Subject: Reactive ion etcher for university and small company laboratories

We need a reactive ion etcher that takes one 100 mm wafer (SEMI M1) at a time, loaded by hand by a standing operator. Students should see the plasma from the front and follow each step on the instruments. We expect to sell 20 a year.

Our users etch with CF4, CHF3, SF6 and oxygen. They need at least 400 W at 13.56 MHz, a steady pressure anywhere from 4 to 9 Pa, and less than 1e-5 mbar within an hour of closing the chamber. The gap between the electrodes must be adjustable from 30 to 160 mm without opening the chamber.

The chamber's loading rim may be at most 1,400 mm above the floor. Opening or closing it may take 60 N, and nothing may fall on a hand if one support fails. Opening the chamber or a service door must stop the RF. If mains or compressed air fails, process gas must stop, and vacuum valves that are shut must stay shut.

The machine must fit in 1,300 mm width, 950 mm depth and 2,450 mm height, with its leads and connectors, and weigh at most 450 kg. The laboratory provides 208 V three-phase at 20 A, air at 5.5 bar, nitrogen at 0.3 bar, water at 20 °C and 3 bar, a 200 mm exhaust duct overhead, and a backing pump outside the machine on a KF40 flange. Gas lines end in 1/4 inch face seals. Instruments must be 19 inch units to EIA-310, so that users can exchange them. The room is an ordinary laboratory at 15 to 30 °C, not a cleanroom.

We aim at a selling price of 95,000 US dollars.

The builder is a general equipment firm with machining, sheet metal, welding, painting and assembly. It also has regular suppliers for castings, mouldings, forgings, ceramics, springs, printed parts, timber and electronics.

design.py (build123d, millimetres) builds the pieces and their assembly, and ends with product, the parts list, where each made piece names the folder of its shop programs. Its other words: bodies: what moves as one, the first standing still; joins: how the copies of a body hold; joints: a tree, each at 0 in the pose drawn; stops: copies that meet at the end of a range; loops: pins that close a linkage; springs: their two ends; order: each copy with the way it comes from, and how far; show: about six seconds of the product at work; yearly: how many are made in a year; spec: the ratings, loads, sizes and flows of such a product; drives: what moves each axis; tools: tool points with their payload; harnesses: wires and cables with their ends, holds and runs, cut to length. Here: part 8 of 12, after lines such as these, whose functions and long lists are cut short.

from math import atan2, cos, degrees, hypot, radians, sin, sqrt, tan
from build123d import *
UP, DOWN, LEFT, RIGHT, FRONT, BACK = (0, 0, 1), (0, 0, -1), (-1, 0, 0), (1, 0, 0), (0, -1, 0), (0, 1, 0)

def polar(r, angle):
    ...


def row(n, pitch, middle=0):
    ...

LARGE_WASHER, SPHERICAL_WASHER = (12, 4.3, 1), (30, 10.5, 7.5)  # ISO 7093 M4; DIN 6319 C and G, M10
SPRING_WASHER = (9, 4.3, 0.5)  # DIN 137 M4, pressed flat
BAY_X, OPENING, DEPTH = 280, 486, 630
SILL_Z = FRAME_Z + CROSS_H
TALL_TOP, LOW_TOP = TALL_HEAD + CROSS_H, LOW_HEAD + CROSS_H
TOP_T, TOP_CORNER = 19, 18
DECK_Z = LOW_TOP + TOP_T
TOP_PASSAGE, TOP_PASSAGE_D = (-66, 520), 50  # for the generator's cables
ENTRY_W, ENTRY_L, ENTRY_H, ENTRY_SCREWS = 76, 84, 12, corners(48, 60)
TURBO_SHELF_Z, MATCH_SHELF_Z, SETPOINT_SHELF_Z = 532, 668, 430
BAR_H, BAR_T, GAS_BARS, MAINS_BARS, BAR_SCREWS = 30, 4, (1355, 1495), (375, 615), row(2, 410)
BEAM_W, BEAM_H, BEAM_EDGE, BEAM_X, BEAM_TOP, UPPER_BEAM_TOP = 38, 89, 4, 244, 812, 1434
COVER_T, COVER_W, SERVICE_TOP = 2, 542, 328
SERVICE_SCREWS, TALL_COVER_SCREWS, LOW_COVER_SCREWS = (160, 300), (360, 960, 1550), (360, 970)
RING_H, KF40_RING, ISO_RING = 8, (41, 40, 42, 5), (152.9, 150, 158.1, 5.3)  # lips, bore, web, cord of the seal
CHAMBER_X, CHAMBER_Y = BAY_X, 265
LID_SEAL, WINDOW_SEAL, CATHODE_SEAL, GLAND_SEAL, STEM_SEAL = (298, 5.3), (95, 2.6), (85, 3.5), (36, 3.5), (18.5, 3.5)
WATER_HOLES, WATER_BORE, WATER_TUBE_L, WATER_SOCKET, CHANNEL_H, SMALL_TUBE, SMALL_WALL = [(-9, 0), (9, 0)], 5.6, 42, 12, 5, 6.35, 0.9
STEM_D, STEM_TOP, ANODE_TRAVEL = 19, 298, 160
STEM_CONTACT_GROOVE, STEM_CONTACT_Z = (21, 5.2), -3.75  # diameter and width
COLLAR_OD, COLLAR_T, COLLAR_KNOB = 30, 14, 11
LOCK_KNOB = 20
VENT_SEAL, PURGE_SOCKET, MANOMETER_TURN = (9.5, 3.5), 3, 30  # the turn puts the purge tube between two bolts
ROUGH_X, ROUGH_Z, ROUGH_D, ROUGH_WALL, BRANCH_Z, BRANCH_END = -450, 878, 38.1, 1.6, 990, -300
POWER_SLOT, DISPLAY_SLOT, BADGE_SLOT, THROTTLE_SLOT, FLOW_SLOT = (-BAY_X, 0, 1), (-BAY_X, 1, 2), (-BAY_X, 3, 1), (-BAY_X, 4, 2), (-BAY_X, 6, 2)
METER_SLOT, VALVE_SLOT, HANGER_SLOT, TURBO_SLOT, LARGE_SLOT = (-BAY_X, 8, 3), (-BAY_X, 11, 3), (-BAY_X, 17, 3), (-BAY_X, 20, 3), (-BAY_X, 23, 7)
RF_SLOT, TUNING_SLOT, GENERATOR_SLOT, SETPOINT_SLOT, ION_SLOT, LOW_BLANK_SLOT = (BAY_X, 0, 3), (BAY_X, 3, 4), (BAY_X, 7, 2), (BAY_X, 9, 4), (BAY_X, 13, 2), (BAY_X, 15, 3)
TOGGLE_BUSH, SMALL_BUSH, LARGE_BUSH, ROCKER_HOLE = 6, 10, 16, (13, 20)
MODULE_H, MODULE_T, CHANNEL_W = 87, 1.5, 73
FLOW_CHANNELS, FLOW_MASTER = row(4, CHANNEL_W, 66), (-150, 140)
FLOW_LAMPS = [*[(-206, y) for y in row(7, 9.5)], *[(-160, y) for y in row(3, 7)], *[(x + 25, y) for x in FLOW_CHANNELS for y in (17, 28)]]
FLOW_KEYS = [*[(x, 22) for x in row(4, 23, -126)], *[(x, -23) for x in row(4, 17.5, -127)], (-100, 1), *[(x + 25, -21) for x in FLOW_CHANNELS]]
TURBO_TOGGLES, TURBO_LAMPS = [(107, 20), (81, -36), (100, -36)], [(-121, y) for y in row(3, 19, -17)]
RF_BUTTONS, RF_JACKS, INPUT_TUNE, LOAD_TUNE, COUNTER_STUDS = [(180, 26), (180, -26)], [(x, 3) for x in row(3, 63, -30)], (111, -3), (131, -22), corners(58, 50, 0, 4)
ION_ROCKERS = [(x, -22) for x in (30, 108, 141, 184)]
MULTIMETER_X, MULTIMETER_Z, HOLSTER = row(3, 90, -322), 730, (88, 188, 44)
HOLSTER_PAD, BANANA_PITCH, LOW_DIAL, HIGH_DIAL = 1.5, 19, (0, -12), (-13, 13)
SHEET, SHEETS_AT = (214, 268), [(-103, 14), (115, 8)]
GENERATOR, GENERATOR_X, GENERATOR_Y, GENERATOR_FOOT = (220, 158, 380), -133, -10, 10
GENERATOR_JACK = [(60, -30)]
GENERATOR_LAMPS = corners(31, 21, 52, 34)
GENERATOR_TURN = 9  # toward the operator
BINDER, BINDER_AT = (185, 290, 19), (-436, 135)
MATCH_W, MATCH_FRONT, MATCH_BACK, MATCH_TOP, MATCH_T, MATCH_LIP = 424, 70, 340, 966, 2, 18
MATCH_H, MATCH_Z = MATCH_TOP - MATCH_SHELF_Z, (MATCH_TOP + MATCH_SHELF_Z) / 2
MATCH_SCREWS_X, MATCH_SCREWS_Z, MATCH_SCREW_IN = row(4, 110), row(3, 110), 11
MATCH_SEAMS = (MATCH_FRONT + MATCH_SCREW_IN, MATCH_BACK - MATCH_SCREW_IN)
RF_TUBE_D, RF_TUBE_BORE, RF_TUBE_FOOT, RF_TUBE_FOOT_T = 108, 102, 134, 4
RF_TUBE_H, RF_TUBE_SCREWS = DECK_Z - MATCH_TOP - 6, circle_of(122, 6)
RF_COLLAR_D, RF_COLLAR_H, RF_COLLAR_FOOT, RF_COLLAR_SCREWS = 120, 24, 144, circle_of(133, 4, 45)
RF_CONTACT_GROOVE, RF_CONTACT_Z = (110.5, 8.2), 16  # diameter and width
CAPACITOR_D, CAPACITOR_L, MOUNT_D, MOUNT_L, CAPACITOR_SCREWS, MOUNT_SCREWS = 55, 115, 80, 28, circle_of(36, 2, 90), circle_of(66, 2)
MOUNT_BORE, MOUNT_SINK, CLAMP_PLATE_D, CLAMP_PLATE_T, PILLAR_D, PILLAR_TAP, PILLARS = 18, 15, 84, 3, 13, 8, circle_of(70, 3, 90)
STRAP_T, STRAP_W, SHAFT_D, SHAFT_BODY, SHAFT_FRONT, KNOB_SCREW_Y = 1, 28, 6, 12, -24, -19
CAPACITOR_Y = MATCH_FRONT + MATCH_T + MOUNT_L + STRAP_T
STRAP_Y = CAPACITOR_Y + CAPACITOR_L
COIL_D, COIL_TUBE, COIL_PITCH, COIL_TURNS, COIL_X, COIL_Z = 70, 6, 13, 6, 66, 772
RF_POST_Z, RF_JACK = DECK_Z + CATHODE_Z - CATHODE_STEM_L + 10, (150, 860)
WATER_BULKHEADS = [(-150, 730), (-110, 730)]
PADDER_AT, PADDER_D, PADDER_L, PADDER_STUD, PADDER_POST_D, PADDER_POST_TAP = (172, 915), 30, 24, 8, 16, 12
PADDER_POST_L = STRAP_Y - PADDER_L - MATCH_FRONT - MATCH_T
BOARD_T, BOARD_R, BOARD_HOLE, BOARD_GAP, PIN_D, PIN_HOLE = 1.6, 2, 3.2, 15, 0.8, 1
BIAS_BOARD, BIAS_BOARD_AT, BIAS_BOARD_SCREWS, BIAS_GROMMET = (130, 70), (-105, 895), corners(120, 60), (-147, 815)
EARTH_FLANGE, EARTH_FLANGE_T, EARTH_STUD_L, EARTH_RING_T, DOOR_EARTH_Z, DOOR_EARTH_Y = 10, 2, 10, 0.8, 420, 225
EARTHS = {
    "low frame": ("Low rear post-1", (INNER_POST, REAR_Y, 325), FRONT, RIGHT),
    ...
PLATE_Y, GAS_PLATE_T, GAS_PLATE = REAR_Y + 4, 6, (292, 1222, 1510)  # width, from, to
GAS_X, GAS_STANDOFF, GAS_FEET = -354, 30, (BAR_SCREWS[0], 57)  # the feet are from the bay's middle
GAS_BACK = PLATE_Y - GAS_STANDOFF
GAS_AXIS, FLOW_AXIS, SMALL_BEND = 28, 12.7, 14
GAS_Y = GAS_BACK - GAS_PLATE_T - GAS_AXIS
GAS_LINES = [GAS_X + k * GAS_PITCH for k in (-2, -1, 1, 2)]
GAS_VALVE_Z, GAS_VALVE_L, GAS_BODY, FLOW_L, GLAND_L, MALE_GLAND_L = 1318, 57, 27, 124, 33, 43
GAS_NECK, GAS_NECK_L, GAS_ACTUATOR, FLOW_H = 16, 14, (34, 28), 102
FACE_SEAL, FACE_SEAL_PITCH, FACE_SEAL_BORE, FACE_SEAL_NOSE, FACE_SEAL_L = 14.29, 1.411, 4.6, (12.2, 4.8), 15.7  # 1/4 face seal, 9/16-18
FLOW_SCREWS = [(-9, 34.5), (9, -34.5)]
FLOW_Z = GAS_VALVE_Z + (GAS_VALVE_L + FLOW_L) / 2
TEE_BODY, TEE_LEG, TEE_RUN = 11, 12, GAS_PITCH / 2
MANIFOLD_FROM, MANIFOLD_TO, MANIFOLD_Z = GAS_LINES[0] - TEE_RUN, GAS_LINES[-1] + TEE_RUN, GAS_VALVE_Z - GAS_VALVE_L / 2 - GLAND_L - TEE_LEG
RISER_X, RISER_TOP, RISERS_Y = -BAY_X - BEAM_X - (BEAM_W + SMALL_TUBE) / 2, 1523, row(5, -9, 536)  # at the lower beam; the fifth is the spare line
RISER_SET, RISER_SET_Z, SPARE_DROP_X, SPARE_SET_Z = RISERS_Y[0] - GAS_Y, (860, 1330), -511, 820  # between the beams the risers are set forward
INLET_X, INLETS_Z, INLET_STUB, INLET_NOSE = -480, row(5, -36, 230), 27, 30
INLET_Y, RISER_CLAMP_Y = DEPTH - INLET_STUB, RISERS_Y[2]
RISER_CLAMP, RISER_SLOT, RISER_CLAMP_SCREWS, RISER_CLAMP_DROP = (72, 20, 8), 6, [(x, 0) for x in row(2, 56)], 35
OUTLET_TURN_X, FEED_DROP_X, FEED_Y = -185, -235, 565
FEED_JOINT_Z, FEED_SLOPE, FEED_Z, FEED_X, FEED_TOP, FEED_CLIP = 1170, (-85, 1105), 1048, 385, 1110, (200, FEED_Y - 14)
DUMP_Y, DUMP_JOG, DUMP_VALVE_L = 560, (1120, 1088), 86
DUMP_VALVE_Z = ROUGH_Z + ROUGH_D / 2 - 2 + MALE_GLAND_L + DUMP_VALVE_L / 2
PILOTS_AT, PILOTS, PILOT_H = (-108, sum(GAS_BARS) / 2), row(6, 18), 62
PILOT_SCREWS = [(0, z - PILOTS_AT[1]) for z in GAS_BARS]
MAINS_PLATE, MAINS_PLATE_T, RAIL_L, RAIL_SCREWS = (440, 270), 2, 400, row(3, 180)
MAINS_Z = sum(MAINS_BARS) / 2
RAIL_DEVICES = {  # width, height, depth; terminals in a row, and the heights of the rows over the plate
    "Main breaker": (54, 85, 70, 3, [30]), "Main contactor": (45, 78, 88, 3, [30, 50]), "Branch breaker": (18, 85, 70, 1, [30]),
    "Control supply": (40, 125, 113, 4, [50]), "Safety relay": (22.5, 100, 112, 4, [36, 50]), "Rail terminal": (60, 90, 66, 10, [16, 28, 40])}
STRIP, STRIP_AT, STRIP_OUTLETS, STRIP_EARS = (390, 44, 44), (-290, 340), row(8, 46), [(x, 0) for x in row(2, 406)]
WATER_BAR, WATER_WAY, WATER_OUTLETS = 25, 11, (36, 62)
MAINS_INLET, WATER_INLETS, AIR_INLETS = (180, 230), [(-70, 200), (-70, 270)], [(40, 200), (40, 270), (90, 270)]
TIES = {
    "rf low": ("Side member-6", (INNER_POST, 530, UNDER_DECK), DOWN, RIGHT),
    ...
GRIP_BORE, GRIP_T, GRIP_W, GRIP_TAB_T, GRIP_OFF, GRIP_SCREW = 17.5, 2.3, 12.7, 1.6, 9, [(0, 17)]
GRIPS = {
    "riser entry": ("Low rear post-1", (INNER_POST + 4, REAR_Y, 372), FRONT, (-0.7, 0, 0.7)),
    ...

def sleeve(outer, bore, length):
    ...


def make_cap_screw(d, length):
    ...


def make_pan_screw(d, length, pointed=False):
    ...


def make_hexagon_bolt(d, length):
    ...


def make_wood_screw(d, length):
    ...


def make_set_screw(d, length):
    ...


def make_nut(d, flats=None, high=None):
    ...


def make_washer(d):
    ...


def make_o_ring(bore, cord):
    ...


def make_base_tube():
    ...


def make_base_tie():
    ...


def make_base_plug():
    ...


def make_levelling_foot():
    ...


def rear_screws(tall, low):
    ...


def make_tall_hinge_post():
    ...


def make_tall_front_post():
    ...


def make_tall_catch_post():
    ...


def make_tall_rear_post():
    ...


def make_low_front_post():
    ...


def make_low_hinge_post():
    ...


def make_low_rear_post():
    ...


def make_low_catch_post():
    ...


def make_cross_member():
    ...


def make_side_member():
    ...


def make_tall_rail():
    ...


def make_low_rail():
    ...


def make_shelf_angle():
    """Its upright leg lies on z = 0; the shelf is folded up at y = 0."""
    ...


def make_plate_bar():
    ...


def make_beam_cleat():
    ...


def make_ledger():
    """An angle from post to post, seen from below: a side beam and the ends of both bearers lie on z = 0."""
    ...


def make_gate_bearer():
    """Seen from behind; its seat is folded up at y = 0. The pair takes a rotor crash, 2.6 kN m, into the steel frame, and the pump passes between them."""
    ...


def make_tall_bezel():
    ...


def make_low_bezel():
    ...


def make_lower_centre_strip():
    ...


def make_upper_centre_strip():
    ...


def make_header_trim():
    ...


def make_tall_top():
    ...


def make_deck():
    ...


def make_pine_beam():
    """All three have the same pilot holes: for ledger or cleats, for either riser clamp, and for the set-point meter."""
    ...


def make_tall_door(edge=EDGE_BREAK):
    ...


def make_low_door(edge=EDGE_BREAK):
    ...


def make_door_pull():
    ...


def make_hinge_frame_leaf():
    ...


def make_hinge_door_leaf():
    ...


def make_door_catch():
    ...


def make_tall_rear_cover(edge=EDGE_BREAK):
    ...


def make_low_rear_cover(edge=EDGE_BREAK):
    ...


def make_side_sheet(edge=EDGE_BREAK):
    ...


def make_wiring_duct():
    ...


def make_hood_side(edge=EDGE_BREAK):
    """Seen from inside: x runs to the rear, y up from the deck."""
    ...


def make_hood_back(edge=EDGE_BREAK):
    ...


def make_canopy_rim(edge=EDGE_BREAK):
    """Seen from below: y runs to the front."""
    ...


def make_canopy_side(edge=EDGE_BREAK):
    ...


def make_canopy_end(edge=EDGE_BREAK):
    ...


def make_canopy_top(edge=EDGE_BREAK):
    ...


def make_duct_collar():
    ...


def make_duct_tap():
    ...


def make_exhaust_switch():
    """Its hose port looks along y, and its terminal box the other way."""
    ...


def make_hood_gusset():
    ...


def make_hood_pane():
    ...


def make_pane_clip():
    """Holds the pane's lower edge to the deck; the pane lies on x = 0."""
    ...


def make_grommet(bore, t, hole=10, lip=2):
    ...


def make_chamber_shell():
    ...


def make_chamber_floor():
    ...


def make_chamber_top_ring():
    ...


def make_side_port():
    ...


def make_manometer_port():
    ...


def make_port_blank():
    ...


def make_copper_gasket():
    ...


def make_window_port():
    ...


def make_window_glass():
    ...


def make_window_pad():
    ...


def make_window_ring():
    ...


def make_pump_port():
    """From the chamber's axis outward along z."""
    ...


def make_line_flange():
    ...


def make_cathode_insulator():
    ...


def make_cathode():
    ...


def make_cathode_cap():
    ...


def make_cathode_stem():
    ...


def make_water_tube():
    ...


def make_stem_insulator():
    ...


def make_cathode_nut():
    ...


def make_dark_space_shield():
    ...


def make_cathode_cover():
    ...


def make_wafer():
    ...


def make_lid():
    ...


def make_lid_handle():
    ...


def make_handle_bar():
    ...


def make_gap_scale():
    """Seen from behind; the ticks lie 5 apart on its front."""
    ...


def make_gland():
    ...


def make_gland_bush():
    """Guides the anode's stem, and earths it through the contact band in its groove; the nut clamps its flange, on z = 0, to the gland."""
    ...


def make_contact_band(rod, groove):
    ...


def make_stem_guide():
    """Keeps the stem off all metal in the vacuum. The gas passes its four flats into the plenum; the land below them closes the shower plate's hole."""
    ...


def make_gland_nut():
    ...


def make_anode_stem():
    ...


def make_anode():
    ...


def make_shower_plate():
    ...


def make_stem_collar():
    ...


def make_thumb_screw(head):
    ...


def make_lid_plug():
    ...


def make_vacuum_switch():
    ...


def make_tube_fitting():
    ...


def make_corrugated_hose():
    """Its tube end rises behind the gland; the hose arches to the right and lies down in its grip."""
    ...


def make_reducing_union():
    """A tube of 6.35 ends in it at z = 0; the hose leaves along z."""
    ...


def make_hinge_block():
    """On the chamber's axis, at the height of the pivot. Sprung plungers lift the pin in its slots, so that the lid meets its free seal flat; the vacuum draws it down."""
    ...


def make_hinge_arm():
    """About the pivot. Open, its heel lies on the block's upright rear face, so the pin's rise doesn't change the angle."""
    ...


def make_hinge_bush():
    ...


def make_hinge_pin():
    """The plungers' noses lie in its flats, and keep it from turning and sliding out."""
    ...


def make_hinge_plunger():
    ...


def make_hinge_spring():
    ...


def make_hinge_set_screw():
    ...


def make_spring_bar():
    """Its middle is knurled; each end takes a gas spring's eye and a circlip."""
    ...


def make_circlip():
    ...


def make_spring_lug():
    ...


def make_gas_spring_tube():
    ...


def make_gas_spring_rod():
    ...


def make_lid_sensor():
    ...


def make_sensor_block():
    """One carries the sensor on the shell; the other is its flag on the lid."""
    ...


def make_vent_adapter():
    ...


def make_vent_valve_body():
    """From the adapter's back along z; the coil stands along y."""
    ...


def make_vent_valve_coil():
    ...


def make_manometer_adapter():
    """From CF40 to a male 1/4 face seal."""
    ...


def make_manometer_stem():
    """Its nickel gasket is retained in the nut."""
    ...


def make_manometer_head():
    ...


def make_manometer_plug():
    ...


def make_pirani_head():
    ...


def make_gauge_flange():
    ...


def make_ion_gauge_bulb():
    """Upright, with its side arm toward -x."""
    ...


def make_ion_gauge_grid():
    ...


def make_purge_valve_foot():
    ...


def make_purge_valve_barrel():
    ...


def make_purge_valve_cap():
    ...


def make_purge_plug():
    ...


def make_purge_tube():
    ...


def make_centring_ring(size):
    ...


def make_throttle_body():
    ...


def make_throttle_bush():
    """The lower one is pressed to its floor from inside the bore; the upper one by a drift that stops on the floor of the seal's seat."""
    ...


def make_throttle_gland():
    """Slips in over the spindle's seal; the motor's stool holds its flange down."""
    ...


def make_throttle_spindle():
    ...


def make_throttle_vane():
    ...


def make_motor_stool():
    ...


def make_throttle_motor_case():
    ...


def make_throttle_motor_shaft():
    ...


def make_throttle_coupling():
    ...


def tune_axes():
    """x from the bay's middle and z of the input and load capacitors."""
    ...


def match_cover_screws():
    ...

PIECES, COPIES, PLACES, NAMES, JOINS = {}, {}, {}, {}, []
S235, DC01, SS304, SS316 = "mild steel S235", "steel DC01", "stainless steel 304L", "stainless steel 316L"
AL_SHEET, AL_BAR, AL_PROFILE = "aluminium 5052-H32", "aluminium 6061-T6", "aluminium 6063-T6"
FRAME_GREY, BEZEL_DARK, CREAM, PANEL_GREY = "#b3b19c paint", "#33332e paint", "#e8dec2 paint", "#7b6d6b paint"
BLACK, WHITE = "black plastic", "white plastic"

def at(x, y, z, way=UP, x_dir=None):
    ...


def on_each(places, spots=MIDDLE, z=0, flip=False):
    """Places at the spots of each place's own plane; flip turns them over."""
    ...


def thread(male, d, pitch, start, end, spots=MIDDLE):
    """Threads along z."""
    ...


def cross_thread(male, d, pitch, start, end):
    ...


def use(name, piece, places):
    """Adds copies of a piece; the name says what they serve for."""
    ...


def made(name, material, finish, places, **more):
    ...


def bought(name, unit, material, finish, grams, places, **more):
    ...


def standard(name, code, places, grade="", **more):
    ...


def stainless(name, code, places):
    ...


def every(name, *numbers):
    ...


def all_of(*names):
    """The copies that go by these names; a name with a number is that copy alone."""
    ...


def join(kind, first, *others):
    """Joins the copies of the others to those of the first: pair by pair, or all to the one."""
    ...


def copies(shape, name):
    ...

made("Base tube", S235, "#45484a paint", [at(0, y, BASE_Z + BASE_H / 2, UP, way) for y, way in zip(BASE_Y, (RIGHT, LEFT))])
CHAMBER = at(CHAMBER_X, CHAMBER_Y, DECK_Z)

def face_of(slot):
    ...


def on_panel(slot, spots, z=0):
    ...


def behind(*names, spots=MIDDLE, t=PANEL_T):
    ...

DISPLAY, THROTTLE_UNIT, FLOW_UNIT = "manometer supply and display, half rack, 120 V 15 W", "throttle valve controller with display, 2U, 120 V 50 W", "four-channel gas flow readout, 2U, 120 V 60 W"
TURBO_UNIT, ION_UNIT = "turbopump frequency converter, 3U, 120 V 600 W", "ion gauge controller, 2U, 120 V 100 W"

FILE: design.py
bought("Flow readout screen", FLOW_UNIT, "glass", "#1f8048 plastic", 3, on_panel(FLOW_SLOT, [(x - 7, y) for x in FLOW_CHANNELS for y in (19, -21)], MODULE_T))
bought("Flow readout lamp", FLOW_UNIT, "PC", "#a9adab plastic", 0.1, on_panel(FLOW_SLOT, FLOW_LAMPS, MODULE_T))
bought("Flow readout key", FLOW_UNIT, "ABS", "#a9adab plastic", 1, on_panel(FLOW_SLOT, FLOW_KEYS, MODULE_T))
bought("Turbo controller face", TURBO_UNIT, "aluminium", "#2a2826 paint", 500, [face_of(TURBO_SLOT)])
bought("Turbo controller case", TURBO_UNIT, "steel and electronics", "#d8300f paint", 10500, [face_of(TURBO_SLOT)])
bought("Turbo controller switch", TURBO_UNIT, "steel", "chrome", 3, on_panel(TURBO_SLOT, TURBO_TOGGLES))
bought("Turbo controller lamp", TURBO_UNIT, "PC", "#8a8a30 plastic", 0.1, on_panel(TURBO_SLOT, TURBO_LAMPS))
bought("Ion controller face", ION_UNIT, "aluminium", "#c9c8ae paint", 330, [face_of(ION_SLOT)])
bought("Ion controller case", ION_UNIT, "steel and electronics", "#22211f paint", 5500, [face_of(ION_SLOT)])
bought("Ion controller screen", ION_UNIT, "acrylic", "#2a2420 plastic", 4, on_panel(ION_SLOT, [(29, 18)]))
bought("Ion controller switch", ION_UNIT, "PA6", BLACK, 3, on_panel(ION_SLOT, ION_ROCKERS))

# Multimeters, papers and generator
MULTIMETER, GENERATOR_UNIT = "hand multimeter in a holster, 9 V cell inside", "RF generator 13.56 MHz 500 W, air cooled, 208 V 1200 W"
bought("Multimeter holster", MULTIMETER, "ABS", "#8b8b7c plastic", 200, [at(x, -HOLSTER_PAD, MULTIMETER_Z, FRONT) for x in MULTIMETER_X])
MULTIMETERS = on_each(PLACES["Multimeter holster"], [(0, -6)], HOLSTER[2] - 14)
bought("Grey multimeter", MULTIMETER, "ABS", "#98968a plastic", 300, MULTIMETERS[:1])
bought("Yellow multimeter", MULTIMETER, "ABS", "#fbc416 plastic", 300, MULTIMETERS[1:2])
bought("Dark multimeter", MULTIMETER, "ABS", "#4c4c3e plastic", 300, MULTIMETERS[2:])
bought("Multimeter screen", MULTIMETER, "glass", "#727a5e plastic", 5, on_each(MULTIMETERS, [(0, 58)], 11))
bought("Multimeter adapter", "adapter from BNC to two sprung 4 mm pins", "ABS and brass", BLACK, 12, on_each(MULTIMETERS, [(BANANA_PITCH, -60)], 11))
for k, name in enumerate(("Grey multimeter", "Yellow multimeter", "Dark multimeter"), 1):
    join("press", name, f"Multimeter adapter-{k}")  # sprung pins in their sockets
    join("glue", name, f"Multimeter screen-{k}")
join("glue", "Blank panel-1", "Multimeter holster")  # self-adhesive hook-and-loop pads
bought("Instruction sheet", "self-adhesive document pocket with the operating notes", "PVC", WHITE, 20, on_panel(LARGE_SLOT, SHEETS_AT))
join("glue", "Large blank panel", "Instruction sheet")
bought("Log binder", "ring binder with run log", "paper", "white paint", 450, [at(*BINDER_AT, TALL_TOP + TOP_T)], prop=True)
GENERATOR_FACE = at(GENERATOR_X, GENERATOR_Y, TALL_TOP + TOP_T + GENERATOR_FOOT + GENERATOR[1] / 2, (*polar(1, GENERATOR_TURN - 90), 0))
bought("Generator case", GENERATOR_UNIT, "aluminium and electronics", "#8e9794 paint", 13000, [GENERATOR_FACE], threads=thread(True, 15.88, 1.058, -GENERATOR[2] - 18, -GENERATOR[2] - 6, GENERATOR_JACK))
bought("Generator face", GENERATOR_UNIT, "aluminium", "#bfc1ae paint", 180, [GENERATOR_FACE])
bought("Generator meter bezel", GENERATOR_UNIT, "ABS", "#3d3d3d plastic", 30, on_each([GENERATOR_FACE], [(-36, 35)], -1))
bought("Generator meter dial", GENERATOR_UNIT, "acrylic", WHITE, 5, on_each([GENERATOR_FACE], [(-36, 36)], 3))
bought("Generator lamp", GENERATOR_UNIT, "PC", "#4d6a55 plastic", 0.1, on_each([GENERATOR_FACE], GENERATOR_LAMPS, -1))
bought("Generator switch", GENERATOR_UNIT, "steel", "chrome", 3, on_each([GENERATOR_FACE], [(x, -31) for x in row(3, 34, -37)], -1))
bought("Generator knob", GENERATOR_UNIT, "aluminium", "chrome", 12, on_each([GENERATOR_FACE], [(52, -30)], -1))
join("rests", "Tall top", "Generator case", "Log binder")


# Matching network
made("Match shell", AL_SHEET, "aluminium", [at(BAY_X - MATCH_W / 2, 0, MATCH_Z, RIGHT)])
made("Match floor", AL_SHEET, "aluminium", [at(BAY_X, 0, MATCH_SHELF_Z)])
made("Match front", AL_SHEET, "aluminium", [at(BAY_X, MATCH_FRONT, MATCH_Z, BACK)])
made("Match back", AL_SHEET, "aluminium", [at(BAY_X, MATCH_BACK, MATCH_Z, FRONT)])
made("Match cover", AL_SHEET, "aluminium", [at(BAY_X + MATCH_W / 2 - MATCH_T, (MATCH_FRONT + MATCH_BACK) / 2, MATCH_Z, RIGHT)])
standard("Match screw", "TAPPING 3.5x9.5", [*[at(BAY_X + x, y, z, way) for y in MATCH_SEAMS for x in MATCH_SCREWS_X for z, way in ((MATCH_TOP, UP), (MATCH_SHELF_Z, DOWN))],
                                            *[at(BAY_X - MATCH_W / 2, y, MATCH_Z + z, LEFT) for y in MATCH_SEAMS for z in MATCH_SCREWS_Z]])
standard("Match cover screw", "TAPPING 3.5x9.5", on_each(PLACES["Match cover"], match_cover_screws(), MATCH_T))
standard("Match foot screw", "TAPPING 3.5x9.5", on_each(PLACES["Shelf washer"], z=LARGE_WASHER[2]))
made("RF tube", AL_BAR, "aluminium", on_each([CHAMBER], flip=True))
made("RF collar", AL_BAR, "aluminium", [at(CHAMBER_X, CHAMBER_Y, MATCH_TOP)])
bought("RF contact", "louvred contact band 8 wide, cut for a tube of 108, tin plated", "beryllium copper", "silver", 3, on_each(PLACES["RF collar"], z=RF_CONTACT_Z), flexible=True)
stainless("RF tube screw", "ISO4762 M4x10", on_each(PLACES["RF tube"], RF_TUBE_SCREWS, RF_TUBE_FOOT_T))
standard("RF collar screw", "ISO7045 M4x8", on_each(PLACES["RF collar"], RF_COLLAR_SCREWS, RF_TUBE_FOOT_T))
CAPACITORS = [at(BAY_X + x, CAPACITOR_Y, z, BACK) for x, z in tune_axes()]
MOUNTS = on_each(CAPACITORS, z=-MOUNT_L - STRAP_T)
made("Earthed mount", AL_BAR, "aluminium", MOUNTS[:1])
bought("Ceramic pillar", "steatite pillar insulator 13 x 25, M4 both ends, 10 kV", "steatite", WHITE, 9, on_each(MOUNTS[1:], PILLARS),
       threads=thread(False, 4, 0.7, 0, PILLAR_TAP) + thread(False, 4, 0.7, MOUNT_L - CLAMP_PLATE_T, MOUNT_L - CLAMP_PLATE_T - PILLAR_TAP))
made("Clamp plate", "brass C260", "silver", on_each(MOUNTS[1:], z=MOUNT_L - CLAMP_PLATE_T))
standard("Pillar screw", "ISO7045 M4x10", on_each(PLACES["Clamp plate"], PILLARS, CLAMP_PLATE_T))
standard("Pillar foot screw", "ISO7045 M4x8", on_each(MOUNTS[1:], PILLARS, -MATCH_T, True))
stainless("Clamp washer", "DIN137 M4", on_each(PLACES["Clamp plate"], CAPACITOR_SCREWS, flip=True))
stainless("Clamp screw", "ISO4762 M4x10", on_each(PLACES["Clamp washer"], z=SPRING_WASHER[2]))
standard("Mount screw", "ISO7045 M4x10", on_each(MOUNTS[:1], MOUNT_SCREWS, -MATCH_T, True))
CAPACITOR = "variable vacuum capacitor 25 to 500 pF 8 kV, 55 x 115, self-locking lead screw"
AIR_CAPACITOR = "air-vane variable capacitor 25 to 500 pF 1.5 kV 10 A, 64 x 115, half a turn, friction wiper"  # across the 50 ohm input it sees 225 V peak
CAPACITOR_THREADS = thread(False, 4, 0.7, 0, 8, CAPACITOR_SCREWS) + thread(False, 6, 1, CAPACITOR_L, CAPACITOR_L - 9)
bought("Air capacitor frame", AIR_CAPACITOR, "aluminium and ceramic", "aluminium", 310, CAPACITORS[:1], threads=CAPACITOR_THREADS)
bought("Air capacitor rotor", AIR_CAPACITOR, "aluminium", "aluminium", 75, CAPACITORS[:1])
bought("Capacitor body", CAPACITOR, "copper and ceramic", "silver", 750, CAPACITORS[1:], threads=CAPACITOR_THREADS)
bought("Capacitor screw", CAPACITOR, "stainless steel 304", "stainless", 13.5, CAPACITORS[1:])
stainless("Capacitor bolt", "ISO4762 M4x20", on_each(MOUNTS[:1], CAPACITOR_SCREWS, MOUNT_SINK, True))
made("Tuning shaft", "PEEK", "#c9bfa5 plastic", CAPACITORS)
stainless("Shaft screw", "ISO4026 M4x5", [place * at(SHAFT_D / 2 + 5, 0, -13, RIGHT) for place in CAPACITORS])
made("Input knob", AL_BAR, "aluminium", on_panel(RF_SLOT, [INPUT_TUNE]))
bought("Counter crank", "crank turns counter 76 x 70, bore 6", "bakelite", "#262624 plastic", 15, PLACES["Counter case"], threads=cross_thread(False, 4, 0.7, (7, 0, -KNOB_SCREW_Y), (SHAFT_D / 2, 0, -KNOB_SCREW_Y)))
stainless("Knob screw", "ISO4026 M4x5", [place * at((SHAFT_D - 0.04) / 2 + 5, 0, -KNOB_SCREW_Y, RIGHT) for place in PLACES["Input knob"] + PLACES["Counter crank"]])
made("Match coil", "copper", "silver", [at(BAY_X + COIL_X, CAPACITOR_Y - 4, COIL_Z)])
INPUT_END, LOAD_END = [at(BAY_X + x, STRAP_Y + STRAP_T, z, FRONT) for x, z in tune_axes()]
made("Input strap", "copper", "silver", [INPUT_END])
made("Output strap", "copper", "silver", [LOAD_END])
made("Coil strap", "copper", "silver", on_each([LOAD_END], z=CAPACITOR_L + STRAP_T))
stainless("Strap bolt", "ISO4017 M6x8", on_each(CAPACITORS, z=CAPACITOR_L + STRAP_T))
made("RF post", "copper", "silver", [at(CHAMBER_X, STRAP_Y + STRAP_T, RF_POST_Z, BACK)])
stainless("RF post bolt", "ISO4017 M6x45", [at(CHAMBER_X, STRAP_Y, RF_POST_Z, FRONT)])
made("Input rod", "copper", "silver", [at(BAY_X + RF_JACK[0], STRAP_Y - 2, RF_JACK[1], BACK)])
bought("RF jack", "type N bulkhead jack 50 ohm, solder cup", "brass", "silver", 40, [at(BAY_X + RF_JACK[0], MATCH_BACK, RF_JACK[1], BACK)], threads=thread(True, 15.88, 1.058, 0, -12) + thread(True, 15.88, 1.058, 20, 8))
bought("RF jack nut", "panel nut 5/8-24", "brass", "silver", 2.9, behind("RF jack", t=MATCH_T), threads=thread(False, 15.88, 1.058, 0, 3))
bought("RF plug", "type N crimp plug 50 ohm for RG-400", "brass", "silver", 36, [*on_each([GENERATOR_FACE], GENERATOR_JACK, -GENERATOR[2] - 18, True), *on_each(PLACES["RF jack"], z=20)],
       threads=thread(False, 15.88, 1.058, -9, 0))
join("solder", "Match coil", "Input strap", "Coil strap")
join("solder", "Input rod", "Input strap", "RF jack")
bought("Bulkhead union", "push-in bulkhead union 6, M16x1", "brass", "chrome", 30, [at(BAY_X + x, MATCH_BACK, z, BACK) for x, z in WATER_BULKHEADS], threads=thread(True, LARGE_BUSH, 1, 0, -18))
use("Bulkhead nut", "Large panel nut", behind("Bulkhead union", t=MATCH_T))
# 705 to 1180 pF across the input match 50 ohms to a cathode of 1.9 to 5 ohms; coil and straps, 1.85 uH, tune its 240 pF with 120 pF in series
made("Padder post", AL_BAR, "aluminium", [at(BAY_X + PADDER_AT[0], MATCH_FRONT + MATCH_T, PADDER_AT[1], BACK)])
bought("Padding capacitor", "ceramic transmitting capacitor 680 pF 5 kV 12 A, M4", "ceramic and brass", "#b5482a paint", 45, on_each(PLACES["Padder post"], z=PADDER_POST_L),
       threads=thread(True, 4, 0.7, 0, -PADDER_STUD) + thread(False, 4, 0.7, PADDER_L, PADDER_L - PADDER_STUD))
standard("Padder post screw", "ISO7045 M4x10", behind("Padder post", t=MATCH_T))
standard("Padder screw", "ISO7045 M4x8", on_each(PLACES["Padding capacitor"], z=PADDER_L + STRAP_T))
made("Bias board", "FR4", "green plastic", [at(BAY_X + BIAS_BOARD_AT[0], MATCH_FRONT + MATCH_T + BOARD_GAP, BIAS_BOARD_AT[1], BACK)])
use("Bias standoff", "Board standoff", on_each(PLACES["Bias board"], BIAS_BOARD_SCREWS, -BOARD_GAP))
standard("Bias standoff screw", "ISO7045 M3x8", behind("Bias standoff", t=MATCH_T))
standard("Bias board screw", "ISO7045 M3x8", on_each(PLACES["Bias board"], BIAS_BOARD_SCREWS, BOARD_T))


# Gas
def face_seal_end(male, face):
    """The thread of an end on the gas axis whose bead lies at y = face."""
    side = face / abs(face)
    return cross_thread(male, FACE_SEAL, FACE_SEAL_PITCH, *[(0, face + side * y, GAS_AXIS) for y in ((-4.8, -14) if male else (12.7, 0))])


GAS_FACE = GAS_BACK - GAS_PLATE_T
bought("Plate standoff", "hexagon standoff M5 x 30, male and female", "zinc steel", "zinc steel", 19, [at(x - BAY_X, PLATE_Y, z, FRONT) for x in GAS_FEET for z in GAS_BARS],
       threads=thread(True, 5, 0.8, 0, -6) + thread(False, 5, 0.8, GAS_STANDOFF, GAS_STANDOFF - 10))

made("Gas plate", "phenolic laminate", "#6b5630 plastic", [at(GAS_X, GAS_BACK, GAS_PLATE[1], FRONT)])
standard("Gas plate screw", "ISO7045 M5x10", on_each(PLACES["Plate standoff"], z=GAS_STANDOFF + GAS_PLATE_T))
bought("Gas valve", "gas bellows valve, female and male 1/4 face seal, panel neck M16x1", "stainless steel 316", "stainless", 190, [at(x, GAS_FACE, GAS_VALVE_Z, FRONT) for x in GAS_LINES],
       threads=face_seal_end(False, GAS_VALVE_L / 2) + face_seal_end(True, -GAS_VALVE_L / 2) + thread(True, GAS_NECK, 1, 0, -GAS_NECK_L))
bought("Gas valve actuator", "air head for a bellows valve, M16x1, air opens and a spring shuts", "aluminium", "aluminium", 55, on_each(PLACES["Gas valve"], z=-GAS_PLATE_T, flip=True),
       threads=thread(False, GAS_NECK, 1, 0, 10))
bought("Flow controller block", "mass flow controller 1/4 face seal, 200 sccm, 24 V 5 W, on its mounting plate", "stainless steel 316", "stainless", 840, [at(x, GAS_FACE, FLOW_Z, FRONT) for x in GAS_LINES],
       threads=face_seal_end(True, FLOW_L / 2) + face_seal_end(True, -FLOW_L / 2) + thread(False, 4, 0.7, 0, 6, FLOW_SCREWS))
standard("Flow controller screw", "ISO7045 M4x10", on_each(PLACES["Flow controller block"], FLOW_SCREWS, -GAS_PLATE_T, True))
bought("Gas gland", "weld gland with female nut and gasket, 1/4 face seal", "stainless steel 316", "stainless", 35,
       [at(x, GAS_Y, z, way) for z, way in ((FLOW_Z + FLOW_L / 2, UP), (GAS_VALVE_Z - GAS_VALVE_L / 2, DOWN)) for x in GAS_LINES] + [at(FEED_DROP_X, FEED_Y, FEED_JOINT_Z, DOWN)],
       threads=thread(False, FACE_SEAL, FACE_SEAL_PITCH, -12.7, 0))
bought("Male gland", "weld gland with male nut, 1/4 face seal", "stainless steel 316", "stainless", 28,
       [at(FEED_DROP_X, FEED_Y, FEED_JOINT_Z), *[at(ROUGH_X, DUMP_Y, DUMP_VALVE_Z + way[2] * DUMP_VALVE_L / 2, way) for way in (UP, DOWN)]], threads=thread(True, FACE_SEAL, FACE_SEAL_PITCH, 0, 14))
bought("Weld cross", "butt-weld cross 1/4, electropolished", "stainless steel 316", "stainless", 14, [at(GAS_LINES[0], GAS_Y, MANIFOLD_Z)])
bought("Weld tee", "butt-weld tee 1/4, electropolished", "stainless steel 316", "stainless", 13, [at(x, GAS_Y, MANIFOLD_Z) for x in GAS_LINES[1:]])
made("Manifold tube", SS316, "stainless", [at(GAS_LINES[1] + TEE_RUN, GAS_Y, MANIFOLD_Z, RIGHT)])
bought("Gas bulkhead", "bulkhead connector, male 1/4 face seal to weld end", "stainless steel 316", "stainless", 55, [at(INLET_X, DEPTH, z, BACK) for z in INLETS_Z],
       threads=thread(True, FACE_SEAL, FACE_SEAL_PITCH, INLET_NOSE - FACE_SEAL_NOSE[1], 0))
bought("Gas bulkhead nut", "panel nut 9/16-18", "stainless steel 316", "stainless", 6, on_each(PLACES["Gas bulkhead"], z=COVER_T), threads=thread(False, FACE_SEAL, FACE_SEAL_PITCH, 0, 5))
bought("Gas cap", "cap with gasket, 1/4 face seal", "stainless steel 316", "stainless", 42, on_each(PLACES["Gas bulkhead"][4:], z=INLET_NOSE), threads=thread(False, FACE_SEAL, FACE_SEAL_PITCH, -12.7, 0))
made("Riser clamp", AL_BAR, "aluminium", [at(RISER_X - SMALL_TUBE / 2 + RISER_SLOT, RISER_CLAMP_Y - forward, top - RISER_CLAMP_DROP, LEFT) for top, forward in ((BEAM_TOP, 0), (UPPER_BEAM_TOP, RISER_SET))])
standard("Riser clamp screw", "WOOD 5x40", on_each(PLACES["Riser clamp"], RISER_CLAMP_SCREWS, RISER_CLAMP[2]))
RISERS = ("First gas riser", "Second gas riser", "Third gas riser", "Fourth gas riser")
for k, name in enumerate(RISERS):
    made(name, SS316, "stainless", [at(INLET_X, INLET_Y, INLETS_Z[k])])
    join("weld", name, f"Gas gland-{k + 1}", f"Gas bulkhead-{k + 1}")  # orbital
made("Gas spare line", SS316, "stainless", [at(INLET_X, INLET_Y, INLETS_Z[4])])  # capped at the rear: for purging and leak testing the manifold
made("Gas outlet line", SS316, "stainless", [at(MANIFOLD_TO, GAS_Y, MANIFOLD_Z)])
made("Gas feed line", SS316, "stainless", [at(FEED_DROP_X, FEED_Y, FEED_JOINT_Z - GLAND_L)])
use("Feed union", "Reducing union", [at(FEED_X, FEED_Y, FEED_TOP)])
join("crimp", "Feed union", "Gas feed line")
made("Gas dump line", SS316, "stainless", [at(GAS_LINES[0], GAS_Y, MANIFOLD_Z - TEE_LEG)])
bought("Feed clip", "snap-in tube clip 6.35", "PA6", BLACK, 4, [at(*FEED_CLIP, DECK_Z)])
standard("Feed clip screw", "ISO7045 M4x10", on_each(PLACES["Feed clip"], z=4))
bought("Dump valve", "hand bellows valve, female 1/4 face seals with gaskets", "stainless steel 316", "stainless", 250, [at(ROUGH_X, DUMP_Y + GAS_AXIS, DUMP_VALVE_Z, FRONT)],
       threads=face_seal_end(False, DUMP_VALVE_L / 2) + face_seal_end(False, -DUMP_VALVE_L / 2))
MANIFOLD_TEES = all_of("Weld cross", "Weld tee")
MANIFOLD = [*MANIFOLD_TEES[:2], "Manifold tube-1", *MANIFOLD_TEES[2:], "Gas outlet line-1"]
for left, right in zip(MANIFOLD, MANIFOLD[1:]):
    join("weld", left, right)  # orbital
for k, tee in enumerate(MANIFOLD_TEES, 5):
    join("weld", tee, f"Gas gland-{k}")
join("weld", "Gas spare line", "Weld cross", "Gas bulkhead-5")
join("weld", "Gas outlet line", "Male gland-1")
join("weld", "Gas feed line", "Gas gland-9")
join("weld", "Gas dump line", "Weld cross", "Male gland-2")
join("weld", "Roughing pipe", "Male gland-3")
join("snap", "Feed clip", "Gas feed line")
bought("Pilot valve block", "block of six 3/2 pilot solenoid valves, 24 V 1 W each", "aluminium", "aluminium", 600, [at(PILOTS_AT[0], PLATE_Y, PILOTS_AT[1], FRONT)], threads=thread(False, 4, 0.7, 0, 8, PILOT_SCREWS))
standard("Pilot block screw", "ISO7045 M4x10", on_each(PLACES["Pilot valve block"], PILOT_SCREWS, -BAR_T, True))

# Service plates and mains
made("Gas inlet plate", AL_SHEET, CREAM, [at(-BAY_X, DEPTH, SILL_Z + 2, BACK)])
use("Bias grommet", "Small grommet", [at(BAY_X + BIAS_GROMMET[0], MATCH_FRONT, BIAS_GROMMET[1], BACK)])
made("Service plate", AL_SHEET, CREAM, [at(BAY_X, DEPTH, SILL_Z + 2, BACK)])
standard("Service screw", "ISO7045 M4x8", [at(x, DEPTH + COVER_T, z, BACK) for x, z in rear_screws(SERVICE_SCREWS, SERVICE_SCREWS)])
use("Service bulkhead", "Bulkhead union", [at(BAY_X + x, DEPTH + COVER_T, z, BACK) for x, z in WATER_INLETS + AIR_INLETS])
made("Water manifold", "brass C360", "brass", behind("Service bulkhead", t=COVER_T)[:2], threads=thread(False, LARGE_BUSH, 1, 0, 17))  # its inlet and flow switches go in with thread sealant
use("Service nut", "Large panel nut", behind("Service bulkhead", t=COVER_T)[2:])
SUPPLY_OUTLETS, RETURN_OUTLETS = [[place * at(WATER_BAR / 2, 0, z, RIGHT) for z in WATER_OUTLETS] for place in PLACES["Water manifold"]]
use("Water fitting", "Tube fitting", SUPPLY_OUTLETS)
bought("Flow switch", "inline water flow switch 1 l/min, reed contact 24 V, M10x1", "brass", "brass", 120, RETURN_OUTLETS, threads=thread(True, 10, 1, 0, -5))
bought("Mains gland", "cable gland M25x1.5", "PA6", "grey plastic", 18, [at(BAY_X + MAINS_INLET[0], DEPTH + COVER_T, MAINS_INLET[1], BACK)], threads=thread(True, 25, 1.5, 0, -10))
bought("Mains gland nut", "gland lock nut M25x1.5", "PA6", "grey plastic", 4, behind("Mains gland", t=COVER_T), threads=thread(False, 25, 1.5, 0, 6))
made("Mains plate", "galvanised steel DX51D", "zinc steel", [at(BAY_X, PLATE_Y, MAINS_Z, FRONT)])
MAINS = on_each(PLACES["Mains plate"], z=MAINS_PLATE_T)
standard("Mains plate screw", "ISO7045 M5x10", on_each(MAINS, [(x, z - MAINS_Z) for x in BAR_SCREWS for z in MAINS_BARS]))
bought("Top hat rail", "top-hat rail 35 x 7.5, 400 long", "zinc steel", "zinc steel", 140, MAINS)
standard("Rail screw", "ISO7045 M4x8", on_each(MAINS, [(x, 0) for x in RAIL_SCREWS], 1))
bought("Main breaker", "rail circuit breaker and isolator 3-pole C20", "PA6", WHITE, 350, on_each(MAINS, [(162, 0)]))
bought("Main contactor", "rail contactor 3-pole 25 A, coil 24 V", "PA6", "grey plastic", 480, on_each(MAINS, [(110, 0)]))
bought("Branch breaker", "rail circuit breaker 1-pole C10", "PA6", WHITE, 115, on_each(MAINS, [(x, 0) for x in row(4, 19, 46)]))
bought("Control supply", "rail power supply 120 V to 24 V 5 A", "PC", "grey plastic", 600, on_each(MAINS, [(-80, 0)]))
bought("Safety relay", "rail safety relay 24 V, two channels", "PA6", "yellow plastic", 190, on_each(MAINS, [(-116, 0)]))  # off button and doors lie in series on one channel; the other is linked
bought("Rail terminal", "ten three-level rail terminals 4 mm2, each of the lower levels bridged", "PA6", "grey plastic", 250, on_each(MAINS, [(-24, 0), (-160, 0)]))
join("snap", "Top hat rail", *RAIL_DEVICES)
bought("Socket strip", "socket strip, eight IEC outlets, 120 V, fused at 6 A", "aluminium and PC", "black paint", 800, [at(*STRIP_AT, TALL_TOP, DOWN)])
standard("Strip screw", "ISO7045 M4x10", on_each(PLACES["Socket strip"], STRIP_EARS, 2))

# Earth studs, cord grips and tie mounts
EARTH_PLACES, EARTH_THREAD = [at(*point, way, out) for _, point, way, out in EARTHS.values()], thread(True, 4, 0.7, EARTH_FLANGE_T, EARTH_STUD_L)
bought("Earth stud", "weld stud M4 with earthing flange", "stainless steel 304", "stainless", 2, EARTH_PLACES[:-1], threads=EARTH_THREAD)
bought("Panel earth stud", "aluminium weld stud M4 with earthing flange", "aluminium", "aluminium", 0.7, EARTH_PLACES[-1:], threads=EARTH_THREAD)
EARTH_STUDS = all_of("Earth stud", "Panel earth stud")
standard("Earth nut", "ISO4032 M4", [stud * Pos(0, 0, EARTH_FLANGE_T + EARTH_RING_T) * Rot(0, 0, 30) for stud in EARTH_PLACES])  # a flat faces the lug
for stud, (host, *_) in zip(EARTH_STUDS, EARTHS.values()):
    join("weld", host, stud)
bought("Cord grip", "cushioned cable clamp 17.5, band 12.7, for M4", "zinc steel", "black rubber", 9, [at(*point, way, along) for _, point, way, along in GRIPS.values()])
standard("Grip screw", "ISO7045 M4x8", on_each(PLACES["Cord grip"], GRIP_SCREW, GRIP_TAB_T))
join("clamp", every("Cord grip")[-1], "Corrugated hose")
ENTRY = at(*TOP_PASSAGE, TALL_TOP + TOP_T + ENTRY_H / 2)
bought("Cable gland half", "split cable gland plate 76 x 84 with four gripping inserts", "PA6", BLACK, 35, [ENTRY, ENTRY * Rot(0, 180, 0)])
standard("Entry screw", "ISO7045 M4x20", on_each([ENTRY], ENTRY_SCREWS, ENTRY_H / 2))
bought("Tie mount", "self-adhesive cable tie mount 19 x 19", "PA6", WHITE, 0.8, [at(*point, way, along) for _, point, way, along in TIES.values()])
for mount, (host, *_) in zip(every("Tie mount"), TIES.values()):
    join("glue", host, mount)


if __name__ == "__main__":
    assembly = Compound(children=[
        *copies(make_base_tube(), "Base tube"),  # Base tube
        *copies(make_base_tie(), "Base tie"),  # Base tie
        *copies(make_levelling_foot(), "Levelling foot"),  # Levelling foot
        *copies(make_base_plug(), "Base plug"),  # Base plug
        *copies(make_tall_catch_post(), "Tall catch post"),  # Tall catch post
        *copies(make_tall_front_post(), "Tall front post"),  # Tall front post
        *copies(make_tall_hinge_post(), "Tall hinge post"),  # Tall hinge post
        *copies(make_tall_rear_post(), "Tall rear post"),  # Tall rear post
        *copies(make_low_front_post(), "Low front post"),  # Low front post
        *copies(make_low_hinge_post(), "Low hinge post"),  # Low hinge post
        *copies(make_low_rear_post(), "Low rear post"),  # Low rear post
        *copies(make_low_catch_post(), "Low catch post"),  # Low catch post
        *copies(make_cross_member(), "Cross member"),  # Cross member
        *copies(make_side_member(), "Side member"),  # Side member
        *copies(make_tall_rail(), "Tall rail"),  # Tall rail
        *copies(make_low_rail(), "Low rail"),  # Low rail
        *copies(make_shelf_angle(), "Shelf angle"),  # Shelf angle
        *copies(make_plate_bar(), "Plate bar"),  # Plate bar
        *copies(make_beam_cleat(), "Beam cleat"),  # Beam cleat
        *copies(make_gate_bearer(), "Gate bearer"),  # Gate bearer
        *copies(make_ledger(), "Ledger"),  # Ledger
        *copies(make_cap_screw(6, 14), "Cap screw M6x14"),  # Cap screw M6x14
        *copies(make_tall_bezel(), "Tall bezel"),  # Tall bezel
        *copies(make_low_bezel(), "Low bezel"),  # Low bezel
        *copies(make_lower_centre_strip(), "Lower centre strip"),  # Lower centre strip
        *copies(make_upper_centre_strip(), "Upper centre strip"),  # Upper centre strip
        *copies(make_header_trim(), "Header trim"),  # Header trim
        *copies(make_tall_top(), "Tall top"),  # Tall top
        *copies(make_deck(), "Deck"),  # Deck
        *copies(make_pine_beam(), "Pine beam"),  # Pine beam
        *copies(make_wood_screw(5, 40), "Wood screw 5x40"),  # Wood screw 5x40
        *copies(make_tall_door(), "Tall door"),  # Tall door
        *copies(make_low_door(), "Low door"),  # Low door
        *copies(make_hinge_frame_leaf(), "Hinge frame leaf"),  # Hinge frame leaf
        *copies(make_hinge_door_leaf(), "Hinge door leaf"),  # Hinge door leaf
        *copies(make_pan_screw(4, 8), "Pan screw M4x8"),  # Pan screw M4x8
        *copies(make_door_catch(), "Door catch"),  # Door catch
        *copies(make_pan_screw(4, 20), "Pan screw M4x20"),  # Pan screw M4x20
        *copies(make_door_pull(), "Door pull"),  # Door pull
        *copies(make_tall_rear_cover(), "Tall rear cover"),  # Tall rear cover
        *copies(make_low_rear_cover(), "Low rear cover"),  # Low rear cover
        *copies(make_pan_screw(5, 10), "Pan screw M5x10"),  # Pan screw M5x10
        *copies(make_side_sheet(), "Side sheet"),  # Side sheet
        *copies(make_wiring_duct(), "Wiring duct"),  # Wiring duct
        *copies(make_hood_side(), "Hood side"),  # Hood side
        *copies(make_hood_back(), "Hood back"),  # Hood back
        *copies(make_hood_gusset(), "Hood gusset"),  # Hood gusset
        *copies(make_canopy_rim(), "Canopy rim"),  # Canopy rim
        *copies(make_canopy_side(), "Canopy side"),  # Canopy side
        *copies(make_canopy_end(), "Canopy end"),  # Canopy end
        *copies(make_canopy_top(), "Canopy top"),  # Canopy top
        *copies(make_duct_collar(), "Duct collar"),  # Duct collar
        *copies(make_duct_tap(), "Duct tap"),  # Duct tap
        *copies(make_exhaust_switch(), "Exhaust switch"),  # Exhaust switch
        *copies(make_pan_screw(3.5, 9.5, pointed=True), "Tapping screw 3.5x9.5"),  # Tapping screw 3.5x9.5
        *copies(make_hood_pane(), "Hood pane"),  # Hood pane
        *copies(make_pane_clip(), "Pane clip"),  # Pane clip
        *copies(sleeve(*LARGE_WASHER), "Large washer"),  # Large washer
        *copies(make_nut(4), "Nut M4"),  # Nut M4
        *copies(make_grommet(7, MATCH_T, lip=1.35), "Small grommet"),  # Small grommet
        *copies(make_chamber_shell(), "Chamber shell"),  # Chamber shell
        *copies(make_chamber_floor(), "Chamber floor"),  # Chamber floor
        *copies(make_chamber_top_ring(), "Chamber top ring"),  # Chamber top ring
        *copies(make_side_port(), "Side port"),  # Side port
        *copies(make_manometer_port(), "Manometer port"),  # Manometer port
        *copies(make_window_port(), "Window port"),  # Window port
        *copies(make_pump_port(), "Pump port"),  # Pump port
        *copies(make_line_flange(), "Line flange"),  # Line flange
        *copies(make_hinge_block(), "Hinge block"),  # Hinge block
        *copies(make_spring_lug(), "Spring lug"),  # Spring lug
        *copies(make_washer(8), "Washer M8"),  # Washer M8
        *copies(make_hexagon_bolt(8, 30), "Bolt M8x30 A2"),  # Bolt M8x30 A2
        *copies(make_o_ring(*LID_SEAL), "Lid seal"),  # Lid seal
        *copies(make_o_ring(*WINDOW_SEAL), "Window seal"),  # Window seal
        *copies(make_window_glass(), "Window glass"),  # Window glass
        *copies(make_window_pad(), "Window pad"),  # Window pad
        *copies(make_window_ring(), "Window ring"),  # Window ring
        *copies(make_cathode_insulator(), "Cathode insulator"),  # Cathode insulator
        *copies(make_o_ring(*CATHODE_SEAL), "O-ring 85x3.5"),  # O-ring 85x3.5
        *copies(make_cathode(), "Cathode"),  # Cathode
        *copies(make_cathode_cap(), "Cathode cap"),  # Cathode cap
        *copies(make_cathode_stem(), "Cathode stem"),  # Cathode stem
        *copies(make_water_tube(), "Water tube"),  # Water tube
        *copies(make_reducing_union(), "Reducing union"),  # Reducing union
        *copies(make_stem_insulator(), "Stem insulator"),  # Stem insulator
        *copies(make_cathode_nut(), "Cathode nut"),  # Cathode nut
        *copies(make_dark_space_shield(), "Dark space shield"),  # Dark space shield
        *copies(make_cap_screw(4, 10), "Cap screw M4x10 A2"),  # Cap screw M4x10 A2
        *copies(make_cathode_cover(), "Cathode cover"),  # Cathode cover
        *copies(make_wafer(), "Wafer"),  # Wafer
        *copies(make_lid(), "Lid"),  # Lid
        *copies(make_handle_bar(), "Handle bar"),  # Handle bar
        *copies(make_lid_handle(), "Lid handle"),  # Lid handle
        *copies(make_gap_scale(), "Gap scale"),  # Gap scale
        *copies(make_gland(), "Gland"),  # Gland
        *copies(make_o_ring(*GLAND_SEAL), "O-ring 36x3.5"),  # O-ring 36x3.5
        *copies(make_cap_screw(5, 16), "Cap screw M5x16 A2"),  # Cap screw M5x16 A2
        *copies(make_o_ring(*STEM_SEAL), "Stem seal"),  # Stem seal
        *copies(make_gland_bush(), "Gland bush"),  # Gland bush
        *copies(make_contact_band(STEM_D, STEM_CONTACT_GROOVE), "Stem contact"),  # Stem contact
        *copies(make_stem_guide(), "Stem guide"),  # Stem guide
        *copies(make_gland_nut(), "Gland nut"),  # Gland nut
        *copies(make_anode(), "Anode"),  # Anode
        *copies(make_anode_stem(), "Anode stem"),  # Anode stem
        *copies(make_shower_plate(), "Shower plate"),  # Shower plate
        *copies(make_cap_screw(3, 10), "Cap screw M3x10 A2"),  # Cap screw M3x10 A2
        *copies(make_stem_collar(), "Stem collar"),  # Stem collar
        *copies(make_thumb_screw(COLLAR_KNOB), "Collar screw"),  # Collar screw
        *copies(make_thumb_screw(LOCK_KNOB), "Stem lock screw"),  # Stem lock screw
        *copies(make_lid_plug(), "Lid plug"),  # Lid plug
        *copies(make_nut(25.4, 32, 7), "Lid plug nut"),  # Lid plug nut
        *copies(make_vacuum_switch(), "Vacuum switch"),  # Vacuum switch
        *copies(make_tube_fitting(), "Tube fitting"),  # Tube fitting
        *copies(make_corrugated_hose(), "Corrugated hose"),  # Corrugated hose
        *copies(make_hinge_arm(), "Hinge arm"),  # Hinge arm
        *copies(make_cap_screw(6, 20), "Cap screw M6x20 A2"),  # Cap screw M6x20 A2
        *copies(make_hinge_bush(), "Hinge bush"),  # Hinge bush
        *copies(make_hinge_pin(), "Hinge pin"),  # Hinge pin
        *copies(make_hinge_plunger(), "Hinge plunger"),  # Hinge plunger
        *copies(make_hinge_spring(), "Hinge spring"),  # Hinge spring
        *copies(make_hinge_set_screw(), "Hinge set screw"),  # Hinge set screw
        *copies(make_spring_bar(), "Spring bar"),  # Spring bar
        *copies(make_gas_spring_tube(), "Gas spring tube"),  # Gas spring tube
        *copies(make_gas_spring_rod(), "Gas spring rod"),  # Gas spring rod
        *copies(make_circlip(), "Circlip"),  # Circlip
        *copies(make_sensor_block(), "Sensor block"),  # Sensor block
        *copies(make_lid_sensor(), "Lid sensor"),  # Lid sensor
        *copies(make_cap_screw(3, 16), "Cap screw M3x16 A2"),  # Cap screw M3x16 A2
        *copies(make_copper_gasket(), "Copper gasket"),  # Copper gasket
        *copies(make_hexagon_bolt(6, 25), "Bolt M6x25 A2"),  # Bolt M6x25 A2
        *copies(make_port_blank(), "Port blank"),  # Port blank
        *copies(make_vent_adapter(), "Vent adapter"),  # Vent adapter
        *copies(make_o_ring(*VENT_SEAL), "O-ring 9.5x3.5"),  # O-ring 9.5x3.5
        *copies(make_vent_valve_body(), "Vent valve body"),  # Vent valve body
        *copies(make_vent_valve_coil(), "Vent valve coil"),  # Vent valve coil
        *copies(make_manometer_adapter(), "Manometer adapter"),  # Manometer adapter
        *copies(make_manometer_stem(), "Manometer stem"),  # Manometer stem
        *copies(make_manometer_head(), "Manometer head"),  # Manometer head
        *copies(make_manometer_plug(), "Manometer plug"),  # Manometer plug
        *copies(make_gauge_flange(), "Pirani flange"),  # Pirani flange
        *copies(make_pirani_head(), "Pirani head"),  # Pirani head
        *copies(make_gauge_flange(), "Ion gauge flange"),  # Ion gauge flange
        *copies(make_ion_gauge_bulb(), "Ion gauge bulb"),  # Ion gauge bulb
        *copies(make_ion_gauge_grid(), "Ion gauge grid"),  # Ion gauge grid
        *copies(make_purge_valve_foot(), "Purge valve foot"),  # Purge valve foot
        *copies(make_purge_valve_barrel(), "Purge valve barrel"),  # Purge valve barrel
        *copies(make_purge_valve_cap(), "Purge valve cap"),  # Purge valve cap
        *copies(make_purge_plug(), "Purge plug"),  # Purge plug
        *copies(make_purge_tube(), "Purge tube"),  # Purge tube
        *copies(make_throttle_body(), "Throttle body"),  # Throttle body
        *copies(make_throttle_bush(), "Throttle bush"),  # Throttle bush
        *copies(make_throttle_gland(), "Throttle gland"),  # Throttle gland
        *copies(make_throttle_spindle(), "Throttle spindle"),  # Throttle spindle
        *copies(make_throttle_vane(), "Throttle vane"),  # Throttle vane
        *copies(make_motor_stool(), "Motor stool"),  # Motor stool
        *copies(make_throttle_motor_case(), "Throttle motor case"),  # Throttle motor case
        *copies(make_throttle_motor_shaft(), "Throttle motor shaft"),  # Throttle motor shaft
        *copies(make_throttle_coupling(), "Throttle coupling"),  # Throttle coupling
        *copies(make_set_screw(4, 5), "Set screw M4x5 A2"),  # Set screw M4x5 A2
        *copies(make_centring_ring(ISO_RING), "Large centring ring"),  # Large centring ring
